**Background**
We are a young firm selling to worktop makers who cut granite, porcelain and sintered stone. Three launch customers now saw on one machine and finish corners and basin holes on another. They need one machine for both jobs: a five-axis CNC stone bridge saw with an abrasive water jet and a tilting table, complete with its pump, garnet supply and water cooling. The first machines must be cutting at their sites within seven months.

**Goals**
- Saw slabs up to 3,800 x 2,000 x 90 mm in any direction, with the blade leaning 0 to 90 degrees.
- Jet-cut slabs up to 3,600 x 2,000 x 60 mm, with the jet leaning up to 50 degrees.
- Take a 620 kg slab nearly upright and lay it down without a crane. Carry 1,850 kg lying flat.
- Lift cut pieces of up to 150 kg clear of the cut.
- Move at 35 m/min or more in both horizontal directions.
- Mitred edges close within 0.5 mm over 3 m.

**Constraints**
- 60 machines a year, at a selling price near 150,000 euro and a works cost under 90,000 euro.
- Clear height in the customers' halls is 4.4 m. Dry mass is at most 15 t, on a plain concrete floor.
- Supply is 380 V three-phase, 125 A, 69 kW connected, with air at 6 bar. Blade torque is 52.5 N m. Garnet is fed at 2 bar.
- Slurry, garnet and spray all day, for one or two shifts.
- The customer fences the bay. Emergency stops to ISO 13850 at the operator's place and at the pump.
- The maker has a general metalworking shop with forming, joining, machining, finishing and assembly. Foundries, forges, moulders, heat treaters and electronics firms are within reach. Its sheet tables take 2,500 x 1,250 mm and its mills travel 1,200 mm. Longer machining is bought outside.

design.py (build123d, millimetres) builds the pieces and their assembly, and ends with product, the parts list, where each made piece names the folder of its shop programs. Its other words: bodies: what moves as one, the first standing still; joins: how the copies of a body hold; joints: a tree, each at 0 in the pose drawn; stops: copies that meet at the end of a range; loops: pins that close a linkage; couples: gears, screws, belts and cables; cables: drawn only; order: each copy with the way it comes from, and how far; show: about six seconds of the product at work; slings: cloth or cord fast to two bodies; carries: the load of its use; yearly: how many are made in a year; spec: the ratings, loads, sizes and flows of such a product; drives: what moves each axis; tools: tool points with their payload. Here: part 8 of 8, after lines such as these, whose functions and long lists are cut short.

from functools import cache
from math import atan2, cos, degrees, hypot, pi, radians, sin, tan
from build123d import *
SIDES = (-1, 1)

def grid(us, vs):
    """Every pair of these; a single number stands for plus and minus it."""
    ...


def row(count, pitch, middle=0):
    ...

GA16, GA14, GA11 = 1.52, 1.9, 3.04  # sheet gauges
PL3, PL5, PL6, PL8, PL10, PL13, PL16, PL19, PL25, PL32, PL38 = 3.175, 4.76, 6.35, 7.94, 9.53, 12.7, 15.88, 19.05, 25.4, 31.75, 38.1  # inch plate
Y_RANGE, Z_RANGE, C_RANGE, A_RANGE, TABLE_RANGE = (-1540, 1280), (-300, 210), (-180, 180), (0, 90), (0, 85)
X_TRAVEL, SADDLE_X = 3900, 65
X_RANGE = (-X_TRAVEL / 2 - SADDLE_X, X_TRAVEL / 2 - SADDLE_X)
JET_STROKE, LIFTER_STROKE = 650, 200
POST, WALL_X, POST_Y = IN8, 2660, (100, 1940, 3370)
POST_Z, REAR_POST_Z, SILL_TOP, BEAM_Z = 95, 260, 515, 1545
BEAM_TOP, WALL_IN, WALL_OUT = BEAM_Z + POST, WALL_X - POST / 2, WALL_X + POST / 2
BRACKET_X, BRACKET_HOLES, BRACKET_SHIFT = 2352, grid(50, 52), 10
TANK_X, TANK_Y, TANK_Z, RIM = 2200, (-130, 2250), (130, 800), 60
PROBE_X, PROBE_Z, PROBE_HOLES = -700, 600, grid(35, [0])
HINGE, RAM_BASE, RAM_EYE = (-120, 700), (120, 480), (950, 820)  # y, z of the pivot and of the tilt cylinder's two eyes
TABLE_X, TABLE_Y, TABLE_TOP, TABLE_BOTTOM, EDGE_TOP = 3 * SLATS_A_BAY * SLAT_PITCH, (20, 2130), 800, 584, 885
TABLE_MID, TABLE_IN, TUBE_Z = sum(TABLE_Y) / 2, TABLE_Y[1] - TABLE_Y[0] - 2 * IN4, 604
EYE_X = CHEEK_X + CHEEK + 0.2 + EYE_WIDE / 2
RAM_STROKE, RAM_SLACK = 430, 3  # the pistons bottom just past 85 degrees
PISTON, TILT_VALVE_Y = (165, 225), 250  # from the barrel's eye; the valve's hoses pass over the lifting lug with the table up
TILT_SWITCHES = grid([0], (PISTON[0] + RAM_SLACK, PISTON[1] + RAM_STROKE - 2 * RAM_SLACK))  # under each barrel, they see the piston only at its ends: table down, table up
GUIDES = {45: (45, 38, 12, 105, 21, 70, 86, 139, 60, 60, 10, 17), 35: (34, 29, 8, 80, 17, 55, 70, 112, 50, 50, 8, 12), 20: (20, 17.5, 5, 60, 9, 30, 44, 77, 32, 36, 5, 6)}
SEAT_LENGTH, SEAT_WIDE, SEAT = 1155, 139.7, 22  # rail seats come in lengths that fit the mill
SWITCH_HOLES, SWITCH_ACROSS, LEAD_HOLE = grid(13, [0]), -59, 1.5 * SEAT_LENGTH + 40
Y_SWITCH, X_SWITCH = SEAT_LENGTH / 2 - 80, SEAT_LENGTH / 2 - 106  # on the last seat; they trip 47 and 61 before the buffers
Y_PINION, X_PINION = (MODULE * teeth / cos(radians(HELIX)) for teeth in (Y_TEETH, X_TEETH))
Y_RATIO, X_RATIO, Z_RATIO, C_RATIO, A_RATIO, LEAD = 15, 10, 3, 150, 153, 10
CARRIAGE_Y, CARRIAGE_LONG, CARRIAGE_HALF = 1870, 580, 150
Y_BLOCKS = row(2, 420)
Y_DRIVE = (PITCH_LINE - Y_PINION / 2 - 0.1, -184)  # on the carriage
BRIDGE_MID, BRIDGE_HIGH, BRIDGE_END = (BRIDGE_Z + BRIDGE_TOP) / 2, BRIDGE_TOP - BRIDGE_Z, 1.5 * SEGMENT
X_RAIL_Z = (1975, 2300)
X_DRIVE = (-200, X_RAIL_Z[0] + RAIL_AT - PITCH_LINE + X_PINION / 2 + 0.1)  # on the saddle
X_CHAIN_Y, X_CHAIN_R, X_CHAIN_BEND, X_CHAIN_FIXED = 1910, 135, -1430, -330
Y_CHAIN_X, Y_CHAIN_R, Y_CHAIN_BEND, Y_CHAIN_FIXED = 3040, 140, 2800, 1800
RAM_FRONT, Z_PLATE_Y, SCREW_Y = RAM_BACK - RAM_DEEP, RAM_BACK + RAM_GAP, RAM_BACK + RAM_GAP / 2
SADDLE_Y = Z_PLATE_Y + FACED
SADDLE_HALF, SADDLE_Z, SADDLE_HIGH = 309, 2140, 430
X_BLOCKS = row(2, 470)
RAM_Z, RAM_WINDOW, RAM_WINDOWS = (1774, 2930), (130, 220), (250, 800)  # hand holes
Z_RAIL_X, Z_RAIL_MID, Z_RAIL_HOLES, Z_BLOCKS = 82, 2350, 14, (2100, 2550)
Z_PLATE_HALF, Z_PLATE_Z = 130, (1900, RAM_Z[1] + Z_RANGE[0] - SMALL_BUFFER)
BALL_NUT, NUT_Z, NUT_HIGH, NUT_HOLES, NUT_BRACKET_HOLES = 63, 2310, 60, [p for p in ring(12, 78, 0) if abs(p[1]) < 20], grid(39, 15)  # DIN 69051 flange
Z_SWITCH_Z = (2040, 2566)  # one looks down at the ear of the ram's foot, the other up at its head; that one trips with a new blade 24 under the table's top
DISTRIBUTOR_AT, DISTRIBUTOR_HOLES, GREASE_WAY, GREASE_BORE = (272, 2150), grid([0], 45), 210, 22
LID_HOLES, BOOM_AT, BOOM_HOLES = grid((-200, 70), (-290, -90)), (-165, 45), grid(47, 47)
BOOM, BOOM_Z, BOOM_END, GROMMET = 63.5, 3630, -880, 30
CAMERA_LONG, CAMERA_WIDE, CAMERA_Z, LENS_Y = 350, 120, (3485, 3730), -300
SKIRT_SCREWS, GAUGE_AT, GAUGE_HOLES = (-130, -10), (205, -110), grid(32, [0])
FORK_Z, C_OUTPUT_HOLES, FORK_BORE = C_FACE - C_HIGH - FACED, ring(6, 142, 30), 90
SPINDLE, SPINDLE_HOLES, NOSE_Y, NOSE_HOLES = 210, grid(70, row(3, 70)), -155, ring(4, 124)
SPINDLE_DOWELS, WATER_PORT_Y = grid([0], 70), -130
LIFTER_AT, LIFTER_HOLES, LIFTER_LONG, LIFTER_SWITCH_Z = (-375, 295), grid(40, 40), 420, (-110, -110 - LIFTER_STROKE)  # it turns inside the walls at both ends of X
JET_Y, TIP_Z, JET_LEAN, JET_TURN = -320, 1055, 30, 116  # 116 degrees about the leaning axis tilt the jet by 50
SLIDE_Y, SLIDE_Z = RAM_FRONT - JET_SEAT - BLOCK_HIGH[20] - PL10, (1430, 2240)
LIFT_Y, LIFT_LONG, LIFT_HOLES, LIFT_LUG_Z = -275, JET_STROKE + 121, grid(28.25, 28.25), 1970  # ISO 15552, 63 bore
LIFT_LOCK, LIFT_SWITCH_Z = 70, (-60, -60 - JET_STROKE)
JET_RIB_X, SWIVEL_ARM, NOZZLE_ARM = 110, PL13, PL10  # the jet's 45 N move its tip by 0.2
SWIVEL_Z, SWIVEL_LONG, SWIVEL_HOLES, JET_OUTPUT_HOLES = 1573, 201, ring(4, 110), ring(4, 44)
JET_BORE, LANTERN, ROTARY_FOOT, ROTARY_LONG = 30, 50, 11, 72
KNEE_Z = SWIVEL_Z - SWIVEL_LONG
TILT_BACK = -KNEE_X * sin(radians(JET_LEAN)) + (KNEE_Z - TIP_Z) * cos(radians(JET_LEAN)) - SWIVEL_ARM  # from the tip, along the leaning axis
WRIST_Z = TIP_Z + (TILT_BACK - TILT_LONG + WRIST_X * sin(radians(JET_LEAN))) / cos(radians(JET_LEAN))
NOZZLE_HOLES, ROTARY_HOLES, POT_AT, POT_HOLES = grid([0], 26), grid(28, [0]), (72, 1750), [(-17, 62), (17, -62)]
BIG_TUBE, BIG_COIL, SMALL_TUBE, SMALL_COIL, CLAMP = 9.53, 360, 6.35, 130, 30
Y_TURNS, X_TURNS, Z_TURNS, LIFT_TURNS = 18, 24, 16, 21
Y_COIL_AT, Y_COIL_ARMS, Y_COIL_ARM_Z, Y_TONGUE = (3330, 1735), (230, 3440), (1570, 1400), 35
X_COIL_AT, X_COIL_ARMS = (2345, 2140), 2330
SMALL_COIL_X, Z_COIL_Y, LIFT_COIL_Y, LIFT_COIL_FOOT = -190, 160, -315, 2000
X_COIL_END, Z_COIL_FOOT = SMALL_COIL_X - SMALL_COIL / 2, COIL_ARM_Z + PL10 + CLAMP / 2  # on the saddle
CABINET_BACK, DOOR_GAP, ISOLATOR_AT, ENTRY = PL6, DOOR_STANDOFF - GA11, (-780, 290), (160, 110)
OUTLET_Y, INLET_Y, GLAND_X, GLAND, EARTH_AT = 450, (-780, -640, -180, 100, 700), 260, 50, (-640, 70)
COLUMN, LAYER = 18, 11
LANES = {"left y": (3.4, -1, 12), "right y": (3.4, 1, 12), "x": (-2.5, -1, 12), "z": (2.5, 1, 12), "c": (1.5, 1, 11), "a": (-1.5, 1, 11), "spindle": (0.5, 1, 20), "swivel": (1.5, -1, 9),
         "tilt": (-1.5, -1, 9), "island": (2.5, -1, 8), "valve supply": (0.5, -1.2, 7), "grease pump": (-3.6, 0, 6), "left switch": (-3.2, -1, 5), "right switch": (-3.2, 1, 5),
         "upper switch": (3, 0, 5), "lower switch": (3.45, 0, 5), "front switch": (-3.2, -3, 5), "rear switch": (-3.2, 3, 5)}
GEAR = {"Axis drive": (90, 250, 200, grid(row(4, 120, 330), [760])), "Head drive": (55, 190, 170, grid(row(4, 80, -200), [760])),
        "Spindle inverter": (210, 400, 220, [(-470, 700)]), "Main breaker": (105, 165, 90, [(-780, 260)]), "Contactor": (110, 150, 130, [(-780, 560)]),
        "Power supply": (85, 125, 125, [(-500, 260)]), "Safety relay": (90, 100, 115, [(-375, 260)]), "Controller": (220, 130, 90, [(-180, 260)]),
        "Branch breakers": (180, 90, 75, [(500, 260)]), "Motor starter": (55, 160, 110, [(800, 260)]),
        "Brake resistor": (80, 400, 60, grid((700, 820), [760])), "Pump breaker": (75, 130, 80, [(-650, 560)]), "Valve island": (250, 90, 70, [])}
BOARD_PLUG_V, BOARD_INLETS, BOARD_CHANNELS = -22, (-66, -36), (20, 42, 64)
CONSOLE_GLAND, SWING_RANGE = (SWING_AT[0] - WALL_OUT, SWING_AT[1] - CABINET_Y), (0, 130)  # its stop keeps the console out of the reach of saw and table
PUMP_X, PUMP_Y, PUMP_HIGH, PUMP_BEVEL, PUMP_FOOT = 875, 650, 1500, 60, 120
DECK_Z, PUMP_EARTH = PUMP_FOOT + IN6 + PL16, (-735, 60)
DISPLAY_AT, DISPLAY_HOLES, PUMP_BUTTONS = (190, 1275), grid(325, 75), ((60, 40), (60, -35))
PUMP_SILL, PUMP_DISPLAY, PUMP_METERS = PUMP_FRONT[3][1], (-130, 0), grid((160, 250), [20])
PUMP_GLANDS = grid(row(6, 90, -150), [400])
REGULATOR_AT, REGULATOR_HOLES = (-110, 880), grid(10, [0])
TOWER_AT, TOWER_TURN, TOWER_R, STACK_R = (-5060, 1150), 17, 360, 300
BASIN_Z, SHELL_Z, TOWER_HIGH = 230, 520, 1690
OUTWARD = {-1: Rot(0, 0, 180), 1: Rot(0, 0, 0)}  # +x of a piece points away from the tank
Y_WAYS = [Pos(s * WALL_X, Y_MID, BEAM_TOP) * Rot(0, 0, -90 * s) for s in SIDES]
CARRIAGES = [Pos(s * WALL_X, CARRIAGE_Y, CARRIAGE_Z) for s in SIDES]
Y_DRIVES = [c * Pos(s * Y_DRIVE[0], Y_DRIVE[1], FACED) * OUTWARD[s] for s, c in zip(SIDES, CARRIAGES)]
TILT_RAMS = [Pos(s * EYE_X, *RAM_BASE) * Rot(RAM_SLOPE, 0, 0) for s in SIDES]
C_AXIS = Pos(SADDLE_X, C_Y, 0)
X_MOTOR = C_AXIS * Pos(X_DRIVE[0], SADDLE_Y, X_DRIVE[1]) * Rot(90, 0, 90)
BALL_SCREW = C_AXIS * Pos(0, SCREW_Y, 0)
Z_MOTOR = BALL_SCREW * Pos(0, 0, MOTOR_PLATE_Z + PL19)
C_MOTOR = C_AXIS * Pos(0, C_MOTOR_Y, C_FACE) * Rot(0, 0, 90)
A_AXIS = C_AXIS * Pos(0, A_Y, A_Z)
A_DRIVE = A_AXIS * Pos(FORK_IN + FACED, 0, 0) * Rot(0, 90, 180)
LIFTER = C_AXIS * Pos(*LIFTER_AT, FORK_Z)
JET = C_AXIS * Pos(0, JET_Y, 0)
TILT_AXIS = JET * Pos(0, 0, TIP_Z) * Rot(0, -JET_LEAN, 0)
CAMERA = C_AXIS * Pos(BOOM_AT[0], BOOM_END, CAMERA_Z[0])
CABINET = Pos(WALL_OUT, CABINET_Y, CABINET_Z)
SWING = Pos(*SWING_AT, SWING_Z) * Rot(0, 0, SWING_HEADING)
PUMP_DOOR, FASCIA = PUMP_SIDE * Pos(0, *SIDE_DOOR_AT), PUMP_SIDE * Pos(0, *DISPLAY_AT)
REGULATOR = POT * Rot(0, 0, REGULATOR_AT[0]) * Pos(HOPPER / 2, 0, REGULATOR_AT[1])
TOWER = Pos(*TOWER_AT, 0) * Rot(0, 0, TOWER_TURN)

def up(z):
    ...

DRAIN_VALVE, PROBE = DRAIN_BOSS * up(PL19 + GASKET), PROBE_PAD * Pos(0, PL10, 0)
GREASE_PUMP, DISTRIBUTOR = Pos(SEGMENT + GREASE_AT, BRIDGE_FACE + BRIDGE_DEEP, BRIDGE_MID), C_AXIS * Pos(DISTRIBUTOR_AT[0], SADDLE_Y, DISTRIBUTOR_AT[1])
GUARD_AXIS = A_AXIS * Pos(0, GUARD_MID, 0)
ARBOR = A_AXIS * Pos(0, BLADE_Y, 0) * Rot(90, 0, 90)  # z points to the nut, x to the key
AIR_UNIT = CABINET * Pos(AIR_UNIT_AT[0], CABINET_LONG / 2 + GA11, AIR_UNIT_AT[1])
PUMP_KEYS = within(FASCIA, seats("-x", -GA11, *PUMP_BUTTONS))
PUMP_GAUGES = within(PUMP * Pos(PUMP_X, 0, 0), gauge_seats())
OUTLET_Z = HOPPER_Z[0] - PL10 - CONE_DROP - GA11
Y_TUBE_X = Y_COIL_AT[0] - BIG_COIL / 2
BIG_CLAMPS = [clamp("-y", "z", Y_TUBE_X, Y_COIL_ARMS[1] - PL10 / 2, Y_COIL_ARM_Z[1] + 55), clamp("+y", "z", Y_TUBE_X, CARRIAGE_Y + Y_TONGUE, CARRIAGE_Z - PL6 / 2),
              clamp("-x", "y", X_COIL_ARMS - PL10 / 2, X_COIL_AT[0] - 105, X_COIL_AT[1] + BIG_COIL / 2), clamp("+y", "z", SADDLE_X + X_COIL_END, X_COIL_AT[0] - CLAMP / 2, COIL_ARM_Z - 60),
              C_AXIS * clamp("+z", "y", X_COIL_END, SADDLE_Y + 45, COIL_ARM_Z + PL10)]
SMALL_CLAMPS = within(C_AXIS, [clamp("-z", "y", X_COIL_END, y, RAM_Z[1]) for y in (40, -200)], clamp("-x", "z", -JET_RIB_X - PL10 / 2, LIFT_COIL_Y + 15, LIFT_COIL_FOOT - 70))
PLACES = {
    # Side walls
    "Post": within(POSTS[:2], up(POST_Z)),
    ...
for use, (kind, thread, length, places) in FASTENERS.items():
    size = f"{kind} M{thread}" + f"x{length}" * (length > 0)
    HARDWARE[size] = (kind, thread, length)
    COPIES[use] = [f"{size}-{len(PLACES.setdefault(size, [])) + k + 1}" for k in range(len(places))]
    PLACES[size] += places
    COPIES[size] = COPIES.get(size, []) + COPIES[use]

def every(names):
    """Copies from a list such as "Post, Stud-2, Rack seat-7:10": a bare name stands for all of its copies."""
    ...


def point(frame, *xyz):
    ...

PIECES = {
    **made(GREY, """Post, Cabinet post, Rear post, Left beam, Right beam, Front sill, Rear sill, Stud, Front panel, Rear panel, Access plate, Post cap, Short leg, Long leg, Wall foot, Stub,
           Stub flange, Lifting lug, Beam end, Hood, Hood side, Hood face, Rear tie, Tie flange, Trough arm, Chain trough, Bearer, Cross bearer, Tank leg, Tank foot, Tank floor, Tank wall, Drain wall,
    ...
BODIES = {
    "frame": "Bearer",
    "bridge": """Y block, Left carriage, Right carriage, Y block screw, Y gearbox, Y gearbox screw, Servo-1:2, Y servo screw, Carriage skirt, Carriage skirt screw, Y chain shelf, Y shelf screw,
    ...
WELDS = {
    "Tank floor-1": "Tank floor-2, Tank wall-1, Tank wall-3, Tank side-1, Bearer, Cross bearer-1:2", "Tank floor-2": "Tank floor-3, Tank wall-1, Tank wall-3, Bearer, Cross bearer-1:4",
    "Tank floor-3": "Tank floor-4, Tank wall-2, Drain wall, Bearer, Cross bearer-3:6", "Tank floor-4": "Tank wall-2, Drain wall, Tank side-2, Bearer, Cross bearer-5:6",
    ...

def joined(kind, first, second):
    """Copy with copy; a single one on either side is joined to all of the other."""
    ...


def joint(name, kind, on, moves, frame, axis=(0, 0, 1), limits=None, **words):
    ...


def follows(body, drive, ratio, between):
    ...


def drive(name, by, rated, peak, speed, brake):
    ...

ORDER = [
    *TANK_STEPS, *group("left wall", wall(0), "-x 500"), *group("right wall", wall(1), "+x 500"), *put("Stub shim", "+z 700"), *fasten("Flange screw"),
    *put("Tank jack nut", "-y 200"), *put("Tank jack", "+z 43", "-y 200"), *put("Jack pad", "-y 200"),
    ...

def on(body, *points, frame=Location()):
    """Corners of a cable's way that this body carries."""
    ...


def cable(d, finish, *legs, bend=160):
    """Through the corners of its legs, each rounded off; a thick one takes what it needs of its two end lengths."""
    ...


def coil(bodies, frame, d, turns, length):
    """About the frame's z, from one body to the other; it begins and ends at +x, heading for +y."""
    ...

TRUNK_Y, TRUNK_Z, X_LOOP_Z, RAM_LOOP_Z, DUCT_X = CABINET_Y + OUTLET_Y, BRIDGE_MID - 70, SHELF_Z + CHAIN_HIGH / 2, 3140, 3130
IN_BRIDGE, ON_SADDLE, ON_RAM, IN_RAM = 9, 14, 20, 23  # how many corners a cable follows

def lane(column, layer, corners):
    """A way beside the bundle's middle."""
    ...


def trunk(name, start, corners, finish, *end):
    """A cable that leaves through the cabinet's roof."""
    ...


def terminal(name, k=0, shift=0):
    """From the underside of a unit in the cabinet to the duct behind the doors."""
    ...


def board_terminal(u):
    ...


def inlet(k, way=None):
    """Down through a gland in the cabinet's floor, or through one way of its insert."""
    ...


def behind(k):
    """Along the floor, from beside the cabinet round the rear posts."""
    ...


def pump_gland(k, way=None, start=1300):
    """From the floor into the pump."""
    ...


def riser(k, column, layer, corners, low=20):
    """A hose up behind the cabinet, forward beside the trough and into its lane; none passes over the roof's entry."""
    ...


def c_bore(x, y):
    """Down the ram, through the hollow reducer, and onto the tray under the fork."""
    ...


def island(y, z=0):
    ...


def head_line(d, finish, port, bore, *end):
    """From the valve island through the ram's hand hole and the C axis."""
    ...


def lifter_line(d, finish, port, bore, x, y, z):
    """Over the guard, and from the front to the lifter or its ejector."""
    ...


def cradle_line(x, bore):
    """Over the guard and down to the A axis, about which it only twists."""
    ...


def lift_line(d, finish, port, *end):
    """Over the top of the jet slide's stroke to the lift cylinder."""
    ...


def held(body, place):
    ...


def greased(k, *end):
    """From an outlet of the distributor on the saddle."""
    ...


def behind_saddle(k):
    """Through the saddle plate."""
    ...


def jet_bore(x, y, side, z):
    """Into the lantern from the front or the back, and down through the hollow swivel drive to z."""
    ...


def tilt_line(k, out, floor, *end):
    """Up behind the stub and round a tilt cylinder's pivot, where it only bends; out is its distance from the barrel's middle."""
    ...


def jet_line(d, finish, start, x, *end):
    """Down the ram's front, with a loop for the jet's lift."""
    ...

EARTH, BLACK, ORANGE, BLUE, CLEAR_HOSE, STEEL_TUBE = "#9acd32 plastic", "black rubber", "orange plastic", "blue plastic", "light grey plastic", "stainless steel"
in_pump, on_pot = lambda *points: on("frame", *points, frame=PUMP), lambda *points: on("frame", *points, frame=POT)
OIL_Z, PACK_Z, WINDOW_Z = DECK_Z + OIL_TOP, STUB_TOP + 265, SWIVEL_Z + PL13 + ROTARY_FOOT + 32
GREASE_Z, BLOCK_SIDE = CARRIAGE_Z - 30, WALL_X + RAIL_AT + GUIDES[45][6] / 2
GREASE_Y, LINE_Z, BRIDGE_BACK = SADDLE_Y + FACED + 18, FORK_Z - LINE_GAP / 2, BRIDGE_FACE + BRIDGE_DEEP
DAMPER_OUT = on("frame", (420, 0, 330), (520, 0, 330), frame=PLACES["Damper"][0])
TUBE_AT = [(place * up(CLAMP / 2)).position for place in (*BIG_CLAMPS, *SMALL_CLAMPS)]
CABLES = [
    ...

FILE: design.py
    jet_line(LANES["tilt"][2], BLACK, terminal("Head drive", 3) + lane(*LANES["tilt"][:2], ON_RAM), 215, jet_bore(-8, -5, -1, KNEE_Z - 30), on("jet arm", (48, 0, TILT_BACK - 35), frame=TILT_AXIS)),
    # Sensors and valves
    *(trunk(f"{end} switch", terminal("Controller", shift=10 * s), 2, BLACK, on("frame", (Y_CHAIN_X + COLUMN * LANES[f"{end} switch"][0], TRUNK_Y + LAYER * LANES[f"{end} switch"][1], BEAM_Z + POST / 2),
            *((x, TRUNK_Y + 3 * s, BEAM_Z + POST / 2) for x in (WALL_OUT + 80, WALL_IN + 170, WALL_X))),
            on("frame", (-s * (LEAD_HOLE - 200), SWITCH_ACROSS, -POST / 2), *((-s * LEAD_HOLE, SWITCH_ACROSS, z) for z in (-POST / 2, -40, SEAT + 20)),
               (-s * (SEAT_LENGTH + Y_SWITCH + 20), SWITCH_ACROSS, SEAT + 20), frame=Y_WAYS[1])) for end, s in zip(("front", "rear"), SIDES)),
    *(trunk(f"{hand} switch", terminal("Controller", shift=30 + 5 * s), IN_BRIDGE, BLACK, on("bridge", (s * 1208, X_CHAIN_Y - 58, TRUNK_Z), (s * 1208, 1830, 2130), (s * 1208, 1745, 2130), (s * 1300, 1745, 2100),
            (s * 2350, 1745, 2100), (s * 2350, 1713, 2072), (s * (1.5 * SEAT_LENGTH + X_SWITCH + 20), 1713, 2072))) for hand, s in zip(("left", "right"), SIDES)),
    *(trunk(f"{end} switch", terminal("Controller", shift=50 + 10 * k), ON_SADDLE, BLACK, on("saddle", (-60, 420, 2560), (225 + 10 * k, 420, 2450), (225 + 10 * k, 243, 2450), (225 + 10 * k, 243, z),
            (Z_PLATE_HALF + 40, 243, z), frame=C_AXIS)) for k, (end, z) in enumerate(zip(("upper", "lower"), Z_SWITCH_Z))),
    *(cable(5, BLACK, terminal("Controller", shift=-10 - 6 * k), inlet(4, k), on("frame", (2450, 1720 + 8 * k, 20), (2450, 910 + 8 * k, 20), *([(-EYE_X - out, 910 + 8 * k, 20)] if n == 0 else [])),
            tilt_line(n, out, 20, (out, y - 20, 0), (out, y, -130), (0, y, -130), (0, y, -92)))
      for n in range(2) for k, (out, (_, y)) in enumerate(zip((54, 60), TILT_SWITCHES), 2 * n)),  # table down, table up
    trunk("island", terminal("Controller", shift=75), ON_RAM, BLACK, on("ram", (242, 50, RAM_LOOP_Z), frame=C_AXIS), island(80, -25)[::-1]),
    *(lift_line(4, BLACK, (-110 + 10 * k, -25), (0, -75 + 8 * k, z), (0, -41, z)) for k, z in enumerate(LIFT_SWITCH_Z)),  # jet up, jet down
    *(lifter_line(4, BLACK, (-20 + 10 * k, -25), bore, 30, -61, z) for k, (bore, z) in enumerate(zip(((2, 24), (4, 16)), LIFTER_SWITCH_Z))),  # lifter up, lifter down
    lifter_line(4, BLACK, (0, -25), (10, 8), 115, -15, -75),  # vacuum reached
    cable(5, BLACK, island(-85, -25), on("ram", (242, GAUGE_AT[1], 1950), (*GAUGE_AT, 1920), (*GAUGE_AT, RAM_Z[0] + 80), frame=C_AXIS)),
    cable(6, BLACK, island(60, -25), on("ram", (242, 36, 3250), (-165, 45, 3250), (*BOOM_AT, 3440), (*BOOM_AT, 3590), (*BOOM_AT, BOOM_Z + BOOM / 2), (BOOM_AT[0], -30, BOOM_Z + BOOM / 2), frame=C_AXIS),
          on("ram", (0, LENS_Y, BOOM_Z + BOOM / 2 - CAMERA_Z[0]), (0, LENS_Y, 125), frame=CAMERA)),
    trunk("grease pump", board_terminal(BOARD_CHANNELS[0]), IN_BRIDGE, BLACK, on("bridge", (2750, X_CHAIN_Y - 65, TRUNK_Z)),
          on("bridge", (-6, -110, -100), (-6, -40, -100), (-6, 10, -100), (-6, 70, -120), (-6, 70, -70), frame=GREASE_PUMP)),
    cable(12, BLACK, terminal("Motor starter", shift=15), inlet(3, 0), on("frame", (2515, 1120, 20), (2515, 1650, 20), (2515, 1650, PACK_Z + 25), (2515, POST_Y[1] + 200, PACK_Z + 25), (BRACKET_X + 75, POST_Y[1] + 200, PACK_Z + 25))),
    *(cable(6, BLACK, board_terminal(u), inlet(3, k + 1), on("frame", (x, 1140, 20), (x, 1670, 20), (x, 1670, PACK_Z), (x, POST_Y[1] + 30 * k, PACK_Z), (BRACKET_X + 55, POST_Y[1] + 30 * k, PACK_Z)))
      for k, (u, x) in enumerate(zip(BOARD_CHANNELS[1:], (2480, 2495)))),
    cable(5, BLACK, terminal("Controller", shift=-40), inlet(2, 3), on("frame", (2850, 1000, 20), (2850, 2330, 20)), on("frame", (0, 80, -PROBE_Z - TANK_Z[0] + 20), (0, 26, -200), (0, 26, -40), frame=PROBE)),
    # Air, from the shop's line; each cylinder has two working hoses and one that frees its rod lock
    cable(10, BLUE, on("frame", (3500, 2120, 20), (2820, 2120, 20)), on("frame", (-160, 35, -600), (-160, 35, 0), (-90, 35, 0), frame=AIR_UNIT)),
    cable(10, BLUE, on("frame", (90, 35, 0), (160, 35, 0), (160, 187, 100), frame=AIR_UNIT), riser(0, -2.5, 1, ON_RAM, 1250), on("ram", (242, 20, RAM_LOOP_Z), frame=C_AXIS), island(45)[::-1]),
    *(lift_line(d, BLUE, (y, 20), (75, v, z), (face, v, z)) for d, y, v, z, face in ((8, -80, -10, 20 - LIFT_LONG, 37.5), (8, -60, 0, -20, 37.5), (6, -100, 10, -LIFT_LONG - LIFT_LOCK / 2, 33))),
    *(lifter_line(6, BLUE, (y, 0), bore, x, -55, z) for y, bore, x, z in ((-30, (24, -4), 10, -75), (-10, (24, 4), -5, -350), (-20, (20, 13), -20, -395))),
    lifter_line(8, BLUE, (10, 0), (12, 20), 90, -15, -75),
    cable(8, BLUE, on("fork", (155, 0, -150), (155, 0, -210), frame=LIFTER), coil(("fork", "lifter"), LIFTER * Pos(110, 45, -230), 60, 4, -130), on("lifter", (80, 0, -380), (80, 0, -LIFTER_LONG - 15), frame=LIFTER)),
    jet_line(6, BLUE, island(-70), 230, jet_bore(8, -6, -1, KNEE_Z - 35), on("jet arm", (190, 0, KNEE_Z - 45), frame=JET), on("jet nozzle", (190, 0, WRIST_Z + 35), (19, 0, WRIST_Z + 35), frame=JET)),  # its bow lets the jet tilt
    jet_line(6, BLUE, island(-50), 245, on("jet slide", (190, -370, POT_AT[1] + 50), (POT_AT[0], -370, POT_AT[1]), (POT_AT[0], SLIDE_Y - 63, POT_AT[1]), frame=C_AXIS)),
    *(head_line(6, BLUE, (y, 0), bore, cradle_line(x, bore), on("cradle", (x, 0, z), (460, 0, z), frame=GUARD_AXIS))
      for y, bore, x, z in ((30, (14, -20), 520, -20), (20, (19, -14), 532, -50))),  # blade water, drill water
    cable(8, BLUE, on("frame", (3500, 2200, 20)), behind(4), on("frame", (-2950, 700, 20)), on("frame", (28, -260, 20 - REGULATOR_AT[1]), (52, -160, -38), (52, -65, -38), frame=REGULATOR)),
    cable(8, CLEAR_HOSE, on("frame", (52, 65, -38), (52, 200, -38), frame=REGULATOR), on("frame", (0, 0, 190), (0, 0, 80), frame=PLACES["Air valve"][1])),
    # Garnet and cooling water
    jet_line(12, CLEAR_HOSE, on_pot((0, 0, OUTLET_Z - 100), (0, 0, 20), (60, 500, 20)) + on("frame", (-2900, 900, 20)) + behind(1)[::-1] + riser(1, -0.5, 1, ON_RAM), 185,
             on("jet slide", (170, -368, 2060), (POT_AT[0], -368, 2000), (POT_AT[0], SLIDE_Y - 33, 1920), (POT_AT[0], SLIDE_Y - 33, POT_AT[1] + 70), frame=C_AXIS)),
    cable(8, CLEAR_HOSE, on("jet slide", (POT_AT[0], SLIDE_Y - 33, POT_AT[1] - 80), (POT_AT[0], SLIDE_Y - 33, WINDOW_Z - 18), frame=C_AXIS), jet_bore(3, 9, 1, KNEE_Z - 40)[1:],
          on("jet arm", (170, 20, KNEE_Z - 55), frame=JET), on("jet nozzle", (90, 0, TIP_Z + 110), (15, 0, TIP_Z + 100), frame=JET)),
    cable(16, BLACK, on("frame", (3500, 2160, 20)), riser(2, -0.5, -1, IN_RAM), c_bore(0, -21), cradle_line(500, (0, -21)), on("cradle", (500, 90, 0), (420, 0, 130), (420, 0, 10), frame=GUARD_AXIS)),
    cable(10, BLACK, on("cradle", (420, 14, -35), frame=GUARD_AXIS), on("cradle", (420, WATER_PORT_Y, -35), (220, WATER_PORT_Y, 0), (SPINDLE / 2, WATER_PORT_Y, 0), frame=A_AXIS)),  # for drills, through the spindle
    # High-pressure water: 3/8 inch tube through the Y and X coils, then 1/4 inch through the Z and lift coils. Its coned couplings, at the clamps, are left out
    cable(BIG_TUBE, STEEL_TUBE, DAMPER_OUT, in_pump((520, 540, 1000), (PUMP_GLANDS[4][0], 560, 900)), pump_gland(4, 0)[::-1], behind(2)[2:], on("frame", (Y_TUBE_X, 3780, 20), (Y_TUBE_X, TUBE_AT[0].Y, 20)),
          held("frame", BIG_CLAMPS[0])),
    cable(BIG_TUBE, STEEL_TUBE, held("frame", BIG_CLAMPS[0]), coil(("frame", "bridge"), Pos(Y_COIL_AT[0], TUBE_AT[0].Y, Y_COIL_AT[1]) * Rot(-90, 0, 180), BIG_COIL, Y_TURNS, TUBE_AT[1].Y - TUBE_AT[0].Y),
          held("bridge", BIG_CLAMPS[1]), on("bridge", (Y_TUBE_X, TUBE_AT[1].Y, 1955), (2980, BRIDGE_BACK + 30, 1955), *((TUBE_AT[2].X, BRIDGE_BACK + 30, z) for z in (1955, TUBE_AT[2].Z))),
          held("bridge", BIG_CLAMPS[2]), bend=BIG_COIL),
    cable(BIG_TUBE, STEEL_TUBE, held("bridge", BIG_CLAMPS[2]), coil(("bridge", "saddle"), Pos(TUBE_AT[2].X, *X_COIL_AT) * Rot(0, -90, 0), BIG_COIL, X_TURNS, TUBE_AT[2].X - TUBE_AT[3].X),
          on("saddle", (TUBE_AT[3].X, X_COIL_AT[0], TUBE_AT[2].Z)), held("saddle", BIG_CLAMPS[3]), on("saddle", (TUBE_AT[3].X, X_COIL_AT[0], Z_COIL_FOOT)), held("saddle", BIG_CLAMPS[4]), bend=BIG_COIL),
    cable(SMALL_TUBE, STEEL_TUBE, held("saddle", BIG_CLAMPS[4]), coil(("saddle", "ram"), C_AXIS * Pos(SMALL_COIL_X, Z_COIL_Y, Z_COIL_FOOT) * OUTWARD[-1], SMALL_COIL, Z_TURNS, TUBE_AT[5].Z - Z_COIL_FOOT),
          held("ram", SMALL_CLAMPS[0])),
    cable(SMALL_TUBE, STEEL_TUBE, held("ram", SMALL_CLAMPS[0]), held("ram", SMALL_CLAMPS[1]),
          coil(("ram", "jet slide"), C_AXIS * Pos(SMALL_COIL_X, LIFT_COIL_Y, TUBE_AT[5].Z) * OUTWARD[-1], SMALL_COIL, LIFT_TURNS, LIFT_COIL_FOOT - TUBE_AT[5].Z),
          on("jet slide", (X_COIL_END, -380, LIFT_COIL_FOOT), *((TUBE_AT[7].X - SADDLE_X, y, z) for y, z in ((-380, LIFT_COIL_FOOT), (LIFT_COIL_Y + 15, LIFT_COIL_FOOT), (LIFT_COIL_Y + 15, 1850), (-380, 1850))),
             (0, -380, 1850), (0, JET_Y, 1800), (0, JET_Y, SWIVEL_Z + PL13 + LANTERN + ROTARY_LONG), frame=C_AXIS)),
    # One length of tube turns with each of the jet's two axes
    cable(SMALL_TUBE, STEEL_TUBE, on("jet arm", (0, 0, SWIVEL_Z + PL13 + ROTARY_FOOT + LANTERN), (0, 0, KNEE_Z - 44), (0, -60, KNEE_Z - 44), (-110, -72, KNEE_Z - 44), frame=JET),
          on("jet arm", *((0, y, TILT_BACK + SWIVEL_ARM + ROTARY_LONG + z) for y, z in ((-60, 55), (0, 55), (0, 0))), frame=TILT_AXIS)),
    cable(SMALL_TUBE, STEEL_TUBE, on("jet nozzle", (0, 0, TILT_BACK + SWIVEL_ARM), (0, 0, 160), frame=TILT_AXIS), on("jet nozzle", (-15, 0, TIP_Z + 160 * cos(radians(JET_LEAN))), frame=JET)),
    # Grease: from the pump to the Y blocks and pinions; from the saddle's distributor to the X blocks, the X pinion, the Z blocks and the ball nut
    *(cable(4, CLEAR_HOSE, on("bridge", (s * 55, 40, -40), (s * 150, 10, -40), frame=GREASE_PUMP), on("bridge", *((s * x, y, z) for x, y, z in (
        (2850, BRIDGE_BACK + 10, BRIDGE_MID - 40), (2850, BRIDGE_BACK + 10, GREASE_Z), (2850, CARRIAGE_Y + Y_BLOCKS[1], GREASE_Z), (BLOCK_SIDE, CARRIAGE_Y + Y_BLOCKS[1], GREASE_Z))))) for s in SIDES),
    *(cable(4, CLEAR_HOSE, on("bridge", *((s * x, CARRIAGE_Y + y, GREASE_Z) for x, y in ((BLOCK_SIDE, 180), (2790, 180), (2790, -180), (BLOCK_SIDE, -180))))) for s in SIDES),

    *(cable(4, CLEAR_HOSE, on("bridge", *((s * x, CARRIAGE_Y + y, GREASE_Z + z) for x, y, z in (
        (BLOCK_SIDE, -165, 12), (2770, -165, 12), (2770, -80, 12), (WALL_X + Y_DRIVE[0], -80, 12), (WALL_X + Y_DRIVE[0], Y_DRIVE[1] + Y_PINION / 2, -20))))) for s in SIDES),
    cable(4, CLEAR_HOSE, on("bridge", (6, 70, -70), (6, 70, -120), (6, 10, -100), (6, -40, -100), (6, -110, -100), frame=GREASE_PUMP), on("bridge", (2350, X_CHAIN_Y - 54, TRUNK_Z)), lane(-3, 0, ON_SADDLE)[IN_BRIDGE:],
          on("saddle", (-60, 420, 2560), (DISTRIBUTOR_AT[0] + 18, 420, 2450), frame=C_AXIS), on("saddle", (18, -18, 300), (18, -18, 35), frame=DISTRIBUTOR)),
    *(greased(k, *behind_saddle(k), (s * 140, GREASE_Y, DISTRIBUTOR_AT[1] + 5 * k), (s * 140, GREASE_Y, z), (s * (X_BLOCKS[1] - GUIDES[45][7] / 2), GREASE_Y, z)) for k, (s, z) in enumerate(grid(1, X_RAIL_Z))),
    greased(4, *behind_saddle(4), (X_DRIVE[0], GREASE_Y, DISTRIBUTOR_AT[1]), (X_DRIVE[0], GREASE_Y + 37, DISTRIBUTOR_AT[1]), (X_DRIVE[0], GREASE_Y + 37, X_DRIVE[1] + X_PINION / 2)),
    *(greased(k, (190, 215, z + 45 * way + 3 * k - 20), (s * Z_RAIL_X, 215, z + 45 * way + 3 * k - 20), (s * Z_RAIL_X, 215, z))
      for k, (s, (z, way)) in enumerate(grid(1, [(z + way * GUIDES[35][7] / 2, way) for z, way in zip(Z_BLOCKS, (1, -1))]), 5)),
    greased(9, (215, 215, NUT_Z + 37), (40, 215, NUT_Z + 37), (25, SCREW_Y + 35, NUT_Z + 37)),
    # Table hydraulics: a twin hose to each cylinder
    *(cable(14, BLACK, on("frame", (BRACKET_X + u, POST_Y[1] - 60, PACK_Z), (BRACKET_X + u, 1700, PACK_Z), (BRACKET_X + u, 1600, 60), (BRACKET_X + u, 880 + u, 60), *([(-EYE_X - out, 880 + u, 60)] if k == 0 else [])),
            tilt_line(k, out, 60, (out, 145, 25), (out, y, 57), (25, y, 57)))
      for k in range(2) for u, out, y in zip((-35 + 50 * k, -15 + 50 * k), (75, 95), row(2, 40, TILT_VALVE_Y))),
    # Pump and tower
    cable(28, BLACK, on("frame", *((x, INLET_Y[1], GEAR["Pump breaker"][3][0][1]) for x in (CABINET_BACK + GEAR["Pump breaker"][2] - 12, GLAND_X)), frame=CABINET), inlet(1)[1:], behind(0), pump_gland(0),
          in_pump((-640, 560, 400), (-800, 560, 400), (-800, 100, 600), (-735, 100, 900), (-735, -80, 900))),
    cable(8, BLACK, terminal("Controller", shift=-60), inlet(2, 0), behind(3), pump_gland(1, 0), in_pump((-810, 590, 430), (-810, 40, 760), (-710, 20, 1000), (-710, -80, 1000))),
    cable(22, BLACK, in_pump((-735, -230, DECK_Z + 800), (-735, -230, 1220), (-600, 300, 1220), (-600, 300, DECK_Z + 490), (-430, 300, DECK_Z + 490))),
    cable(8, BLACK, in_pump((-755, -150, DECK_Z + 800), (-755, -150, 1275)), on("frame", (100, *PUMP_DISPLAY), (40 - GA11, *PUMP_DISPLAY), frame=FASCIA)),
    cable(5, BLACK, in_pump((-725, -190, DECK_Z + 800), (-725, -190, DISPLAY_AT[1] + PUMP_BUTTONS[0][1])), on("frame", (0, 0, -120), (0, 0, -38), frame=PUMP_KEYS[0])),
    cable(8, BLACK, in_pump((-715, -330, DECK_Z + 800), (-715, -330, 1240), (0, -290, 1240), (0, -290, OIL_Z + 290))),
    cable(8, BLACK, in_pump((-735, -330, DECK_Z + 800), (-735, -330, 1270), (720, -230, 1270), (720, -230, DECK_Z + 580))),
    cable(8, BLACK, in_pump((-745, -280, DECK_Z + 800), (-745, -280, 1300), (640, 330, 1300), (640, 330, DECK_Z + 520))),
    *(cable(5, BLACK, in_pump((-705, y, DECK_Z + 800), (-705, y, 1260), (x, -120, 1260), (x, -120, OIL_Z + z))) for y, x, z in ((-260, -250, 378), (-200, -470, 50))),  # dump valve, oil level
    *(cable(4, BLACK, on("frame", (40 - GA11, PUMP_DISPLAY[0] + 60, v), (130, PUMP_DISPLAY[0] + 60, v), (130, u, v), (60 - GA11, u, v), frame=FASCIA)) for u, v in PUMP_METERS),
    *(cable(4, CLEAR_HOSE, on("frame", (0, 0, -30), (0, 0, -110), frame=gauge), in_pump((x, -310, 1200), (x, -310, z)))
      for gauge, x, z in zip(PUMP_GAUGES, (85, 720), (OIL_Z + 290, DECK_Z + 580))),  # oil pressure, feed water pressure
    cable(8, EARTH, in_pump((PUMP_EARTH[0], -90, DECK_Z + 120), (*PUMP_EARTH, DECK_Z + 120), (*PUMP_EARTH, DECK_Z + 20))),
    cable(25, BLACK, in_pump((560, 440, DECK_Z + 170), (400, 440, DECK_Z + 170), (400, 440, DECK_Z + 430), (400, -40, DECK_Z + 430))),
    cable(32, BLACK, in_pump((300, 300, DECK_Z + 340), (300, 300, 1340), (60, -290, 1340), (60, -290, OIL_Z + 290))),
    cable(40, BLACK, in_pump((300, -40, DECK_Z + 235), (300, 205, DECK_Z + 235))), cable(25, BLACK, in_pump((450, -40, DECK_Z + 170), (450, 110, DECK_Z + 170), (560, 220, DECK_Z + 170))),
    *(cable(12, BLUE, in_pump((720 + 15 * s, -370, DECK_Z + 520), (720 + 15 * s, -455, DECK_Z + 520), (600, -427 + 7 * s, OIL_Z + 150), (s * 415, -427 + 7 * s, OIL_Z + 150), (s * 415, -345, OIL_Z + 150)))
      for s in SIDES),  # each end of the intensifier has its feed
    *(cable(BIG_TUBE, STEEL_TUBE, in_pump((s * 510, -290, OIL_Z + 150), (s * 590, -290, OIL_Z + 150), (s * 590, -120, OIL_Z + 330), (s * 420, -120, OIL_Z + 330))) for s in SIDES),
    cable(12, BLUE, pump_gland(2, 0, 400), in_pump((-150, 560, 1000), (800, 560, 1000), (720, 60, DECK_Z + 445), (720, -80, DECK_Z + 445))),
    cable(12, BLUE, pump_gland(2, 2, 400)[:1], pump_gland(2, 2, -1150)[:1], on("frame", (TOWER_R + 450, 0, 20), (TOWER_R + 220, 0, 200), (TOWER_R + 91, 0, 200), frame=TOWER)),  # make-up water
    *(cable(32, BLACK, in_pump((640, 330 + s * 170, DECK_Z + 290), (640, 330 + s * 170, 850), (PUMP_GLANDS[k][0], PUMP_Y - 110, 850)), pump_gland(k, start=-1100)[::-1],
            on("frame", (TOWER_R + 520, 55 * s, 20), (TOWER_R + 280, 55 * s, 150), (TOWER_R + 77, 55 * s, 150), frame=TOWER)) for s, k in zip(SIDES, (3, 5))),  # 25 bore: 2.1 cubic metres an hour at 1.2 m/s
    cable(8, BLACK, in_pump((-760, -80, 950), (-760, 20, 950), (-830, 60, 740), (-830, 570, 370)), pump_gland(1, 2, -1050)[::-1],
          on("frame", (0, TOWER_R + 70, 20), (0, TOWER_R + 70, TOWER_HIGH + 90), (0, 81, TOWER_HIGH + 90), frame=TOWER)),
]
JET_UP = {"jet lift": JET_STROKE}

product = {
    "name": "Five-axis stone bridge saw with abrasive jet",
    "yearly": 60,
    "pieces": PIECES,
    "bodies": {body: every(names) for body, names in BODIES.items()},
    "joins": [
        *(join for first, others in WELDS.items() for join in joined("weld", first, others)),
        *joined("press", "Hinge bush", "Hinge arm"), *joined("press", "Idler inner ring", "Trunnion"), *joined("clamp", "Slat cap", "Slat"),
        *joined("press", "Y run nut", "Chain trough"), *joined("press", "Pump panel nut, Latch nut-3", "Pump left side"), *joined("press", "Latch nut-1:2", "Pump front"),
        *joined("press", "Post standoff", "Door post"), *joined("press", "Dowel", "Cradle top"), *joined("press", "Gland insert", "Gland-3:6, Gland-8:9, Gland-11"),
        *joined("glue", "Rack seat grout, Rail seat grout", "Rack seat, Rail seat"), *joined("rests", "Wall jack, Tank jack", "Jack pad"), *joined("rests", "Slab stop", "Table tube-1"),
        *joined("rests", "Wear plate-1:4", "Tank floor"), *joined("rests", "Wear plate-2:5", "Tank floor"), *joined("rests", "Keyboard, Mouse", "Console front"), *joined("rests", "Hopper lid", "Hopper top"),
        *joined("magnet", "Handset magnet", "Console side-1"), *joined("glue", "Handset magnet", "Handset"), *joined("glue", "Screen", "Panel computer"), *joined("glue", "Door seal", "Door post"),
        *joined("glue", "Shield", "Cowl face"), *joined("glue", "Window", "Hatch"),  # foam tape
        *joined("glue", "Front bellows, Rear bellows", "Beam end-1, Beam end-3, Beam end-2, Beam end-4"), *joined("glue", "Front bellows, Rear bellows", "Left carriage, Right carriage"),
        *joined("glue", "Left bellows, Right bellows", "Bellows anchor"), *joined("glue", "Left bellows, Right bellows", "Left saddle side, Right saddle side"),
        *joined("glue", "Z bellows", "Ram foot"), *joined("glue", "Z bellows", "Z block-1, Z block-3"),  # all bellows: hook-and-loop tape, which pulls off again
    ],
    "joints": [
        joint("y", "slide", "frame", "bridge", CARRIAGES[0], (0, 1, 0), Y_RANGE),
        joint("x", "slide", "bridge", "saddle", C_AXIS * Pos(0, SADDLE_Y, SADDLE_Z), (1, 0, 0), X_RANGE),
        joint("z", "slide", "saddle", "ram", BALL_SCREW * up(NUT_Z), limits=Z_RANGE, after=JET_UP),  # with the jet down, the controller stops Z 50 higher
        joint("c", "hinge", "ram", "fork", C_AXIS * up(FORK_Z), limits=C_RANGE, after=JET_UP),
        joint("a", "hinge", "fork", "cradle", A_AXIS, (1, 0, 0), A_RANGE, after=JET_UP),
        joint("spindle", "hinge", "cradle", "blade", ARBOR, (0, 0, -1)),  # clockwise from the nut: it tightens the nut and throws the spray at the flap
        joint("lifter", "slide", "fork", "lifter", LIFTER, (0, 0, -1), (0, LIFTER_STROKE)),
        joint("jet lift", "slide", "ram", "jet slide", PLACES["Lift lug"][0], limits=(0, JET_STROKE)),
        joint("jet swivel", "hinge", "jet slide", "jet arm", JET * up(KNEE_Z), limits=C_RANGE),
        joint("jet tilt", "hinge", "jet arm", "jet nozzle", PLACES["Tilt output"][0], limits=(0, JET_TURN)),
        joint("table", "hinge", "frame", "table", Pos(0, *HINGE), (1, 0, 0), TABLE_RANGE, after={"y": Y_RANGE[1]}),  # moves only while its button is held
        *(joint(f"{hand} barrel", "hinge", "frame", f"{hand} barrel", ram, (1, 0, 0)) for hand, ram in zip(("left", "right"), TILT_RAMS)),
        *(joint(f"{hand} rod", "slide", f"{hand} barrel", f"{hand} rod", ram, (0, 1, 0), (-RAM_SLACK, RAM_STROKE - RAM_SLACK)) for hand, ram in zip(("left", "right"), TILT_RAMS)),
        *(joint(f"{hand} {body}", "hinge", "bridge", f"{hand} {body}", frame) for hand, frame in zip(("left", "right"), Y_DRIVES) for body in ("pinion", "rotor")),
        *(joint(body, "hinge", "saddle", body, X_MOTOR) for body in ("x pinion", "x rotor")),
        *(joint(body, "hinge", "ram", body, Z_MOTOR) for body in ("z screw", "z rotor")),
        joint("c rotor", "hinge", "ram", "c rotor", C_MOTOR),
        joint("a rotor", "hinge", "fork", "a rotor", A_DRIVE),
        joint("console", "hinge", "frame", "console", SWING, limits=SWING_RANGE, holds_by=every("Swing post, Swing arm")),
        joint("fan", "hinge", "frame", "fan", PLACES["Fan"][0]),
    ],
    "stops": [{"joint": name, "at": at, "between": every(between)} for name, at, between in (
        ("y", Y_RANGE[0], "Left carriage, Buffer-1"), ("y", Y_RANGE[1], "Left carriage, Buffer-2"), ("x", X_RANGE[0], "Left saddle side, Buffer-5"), ("x", X_RANGE[1], "Right saddle side, Buffer-6"),
        ("z", Z_RANGE[0], "Ram head, Z buffer-1"), ("z", Z_RANGE[1], "Z buffer-3, Z plate"), ("lifter", 0, "Lifter rod, Lifter cylinder"), ("lifter", LIFTER_STROKE, "Lifter rod, Lifter cylinder"),
        ("jet lift", 0, "Lift rod, Lift barrel"), ("jet lift", JET_STROKE, "Lift rod, Lift barrel"), ("table", 0, "Table edge-1, Rest bolt-1"),
        *(("console", end, "Swing arm, Swing post") for end in SWING_RANGE))],
    "loops": [{"between": [f"{hand} rod", "table"], "at": [s * EYE_X, *RAM_EYE], "axis": [1, 0, 0]} for hand, s in zip(("left", "right"), SIDES)],
    "couples": [
        *(follows(f"{hand} pinion", "y", -s * 360 / (pi * Y_PINION), f"Y pinion-{k}, Y rack-{k}") for hand, s, k in (("left", -1, 1), ("right", 1, 2))),
        *(follows(f"{hand} rotor", f"{hand} pinion", Y_RATIO, f"Y gearbox input-{k}, Y gearbox output-{k}") for hand, k in (("left", 1), ("right", 2))),
        follows("x pinion", "x", -360 / (pi * X_PINION), "X pinion, X rack"), follows("x rotor", "x pinion", X_RATIO, "X gearbox input, X gearbox output"),
        follows("z screw", "z", 360 / LEAD, "Ball screw, Ball nut"), follows("z rotor", "z screw", Z_RATIO, "Z gearbox input, Z gearbox output"),
        follows("c rotor", "c", -C_RATIO, "C reducer input, C reducer output"), follows("a rotor", "a", A_RATIO, "A reducer input, A reducer output"),
    ],
    "slings": [*([copy, "frame", "bridge"] for copy in every("Front bellows, Rear bellows")), *([copy, "bridge", "saddle"] for copy in every("Left bellows, Right bellows")),
               *([copy, "ram", "saddle"] for copy in every("Z bellows"))],
    "drives": [
        drive("y", "Servo-1, Servo rotor-1", 5700, 17000, 667, False),
        drive("x", "Servo-3, Servo rotor-3", 2290, 6800, 833, False),
        drive("z", "Z servo, Z servo rotor", 10000, 30000, 133, True),
        drive("c", "Head servo-1, Head servo rotor-1", 400, 1200, 120, True),
        drive("a", "Head servo-2, Head servo rotor-2", 410, 1000, 117, True),
        drive("spindle", "Spindle motor, Spindle shaft", 52.5, 79, 18000, False),
        drive("lifter", "Lifter cylinder, Lifter rod", 2200, 2200, 150, True),  # at 6 bar; the brake of both air cylinders is a rod lock
        drive("jet lift", "Lift barrel, Lift rod", 1600, 1600, 200, True),
        drive("jet swivel", "Swivel actuator, Swivel output", 40, 80, 180, True),
        drive("jet tilt", "Tilt actuator, Tilt output", 24, 54, 180, True),
        drive("table", "Tilt barrel-1, Tilt rod-1", 27000, 42000, 2.5, True),
        drive("fan", "Fan motor, Fan", 1.8, 3.6, 5700, False),
    ],
    "tools": [{"on": "Blade-1", "at": point(ARBOR), "payload_kg": 50}, {"on": "Cutting head-1", "at": point(JET, 0, 0, TIP_Z), "payload_kg": 5},
              {"on": "Vacuum pad-1", "at": point(PLACES["Vacuum pad"][0]), "payload_kg": 150}, {"on": "Spine-1", "at": [0, TABLE_MID, TABLE_TOP], "payload_kg": 620}],
    # Rails. 380 V, three phases, neutral and earth, 125 A: main breaker, worked from the door; then a 100 A breaker and the pump's starter (37 kW, 72 A; booster pump, circulating pump
    # and tower fan), the contactor, and through 6 A breakers the air conditioner and the 24 V supply. Saw and jet never cut at the same time.
    # Behind the contactor: a 63 A breaker and the spindle inverter (45 A) with its own brake resistor; a 32 A breaker and axis drives 1 to 4 (Y left, Y right, X, Z; 6 A, 18 A peak),
    # head drives 1 to 4 (C, A, jet swivel, jet tilt; 3.3 A, 10 A peak) and the power pack's starter (5 A).
    # Each drive feeds its motor, reads its absolute encoder and works its brake through one hybrid cable; the drives share a DC link and its brake resistor, and EtherCAT joins them to the controller.
    # Cabinet, its doors, frame and pump have an earth screw each; bridge, saddle, ram and head are earthed by the core in their motors' cables.
    # 24 V, 20 A: controller, safety relay, panel computer with its buttons and lamp, valve board (grease pump, table up and down), and the valve island on the ram (jet lift, lifter,
    # the rod lock of each, ejector, cutting valve, garnet gate, blade water, drill water; inputs for jet up and down, lifter up and down, vacuum, laser gauge and camera).
    # The six limit switches, the tilt cylinders' four end switches and the blade probe go to the controller's inputs. Y moves only with the table down and the lifter up or holding,
    # the table only with the bridge parked, C and A only with the jet up.
    # Both stop buttons lie in series in the two channels of the safety relay. Its instant contacts drop the pump's contactors and open the dump valve, cut the island's valve supply and
    # vent the air, so that jet and garnet shut and the rod locks grip, and tell the controller to brake all axes and the spindle. After 3 s its delayed contacts set safe torque off
    # in every drive and drop the contactor; the brakes set. The ejector's non-return valve keeps the vacuum.
    # Hoses and tubes stand in this list beside the cables
    "cables": CABLES,
    "order": ORDER,
    "show": [
        {"move": {**JET_UP, "y": Y_RANGE[1]}, "seconds": 0.6},
        {"move": {"table": TABLE_RANGE[1]}, "seconds": 0.7},
        {"move": {"table": 0}, "seconds": 0.6},
        {"move": {"x": -400, "y": -250, "spindle": 360}, "seconds": 0.6},
        {"move": {"z": -220, "spindle": 900}, "seconds": 0.4},
        {"move": {"x": 400, "spindle": 2160}, "seconds": 0.8, "steady": True},
        {"move": {"z": -60, "c": 90, "a": 45, "spindle": 2880}, "seconds": 0.7},
        {"move": {"y": 150, "spindle": 3960}, "seconds": 0.6, "steady": True},
        {"move": {"z": 0, "c": 0, "a": 0, "spindle": 4320}, "seconds": 0.5},
        {"move": {"jet lift": 0, "z": -200}, "seconds": 0.5},
        {"move": {"x": 0, "y": 0, "jet swivel": 90, "jet tilt": 60}, "seconds": 0.7},
    ],
    "carries": [{"on": every("Slat cap"), "newtons": 18000}],  # granite 3800 x 2000 x 90
    "spec": {"grams": 13000000, "volts": 380, "watts": 69000,
             "loads": [{"joint": "spindle", "newton_metres": 52.5}, {"in": "Hopper shell-1", "bar": 2}]},
}
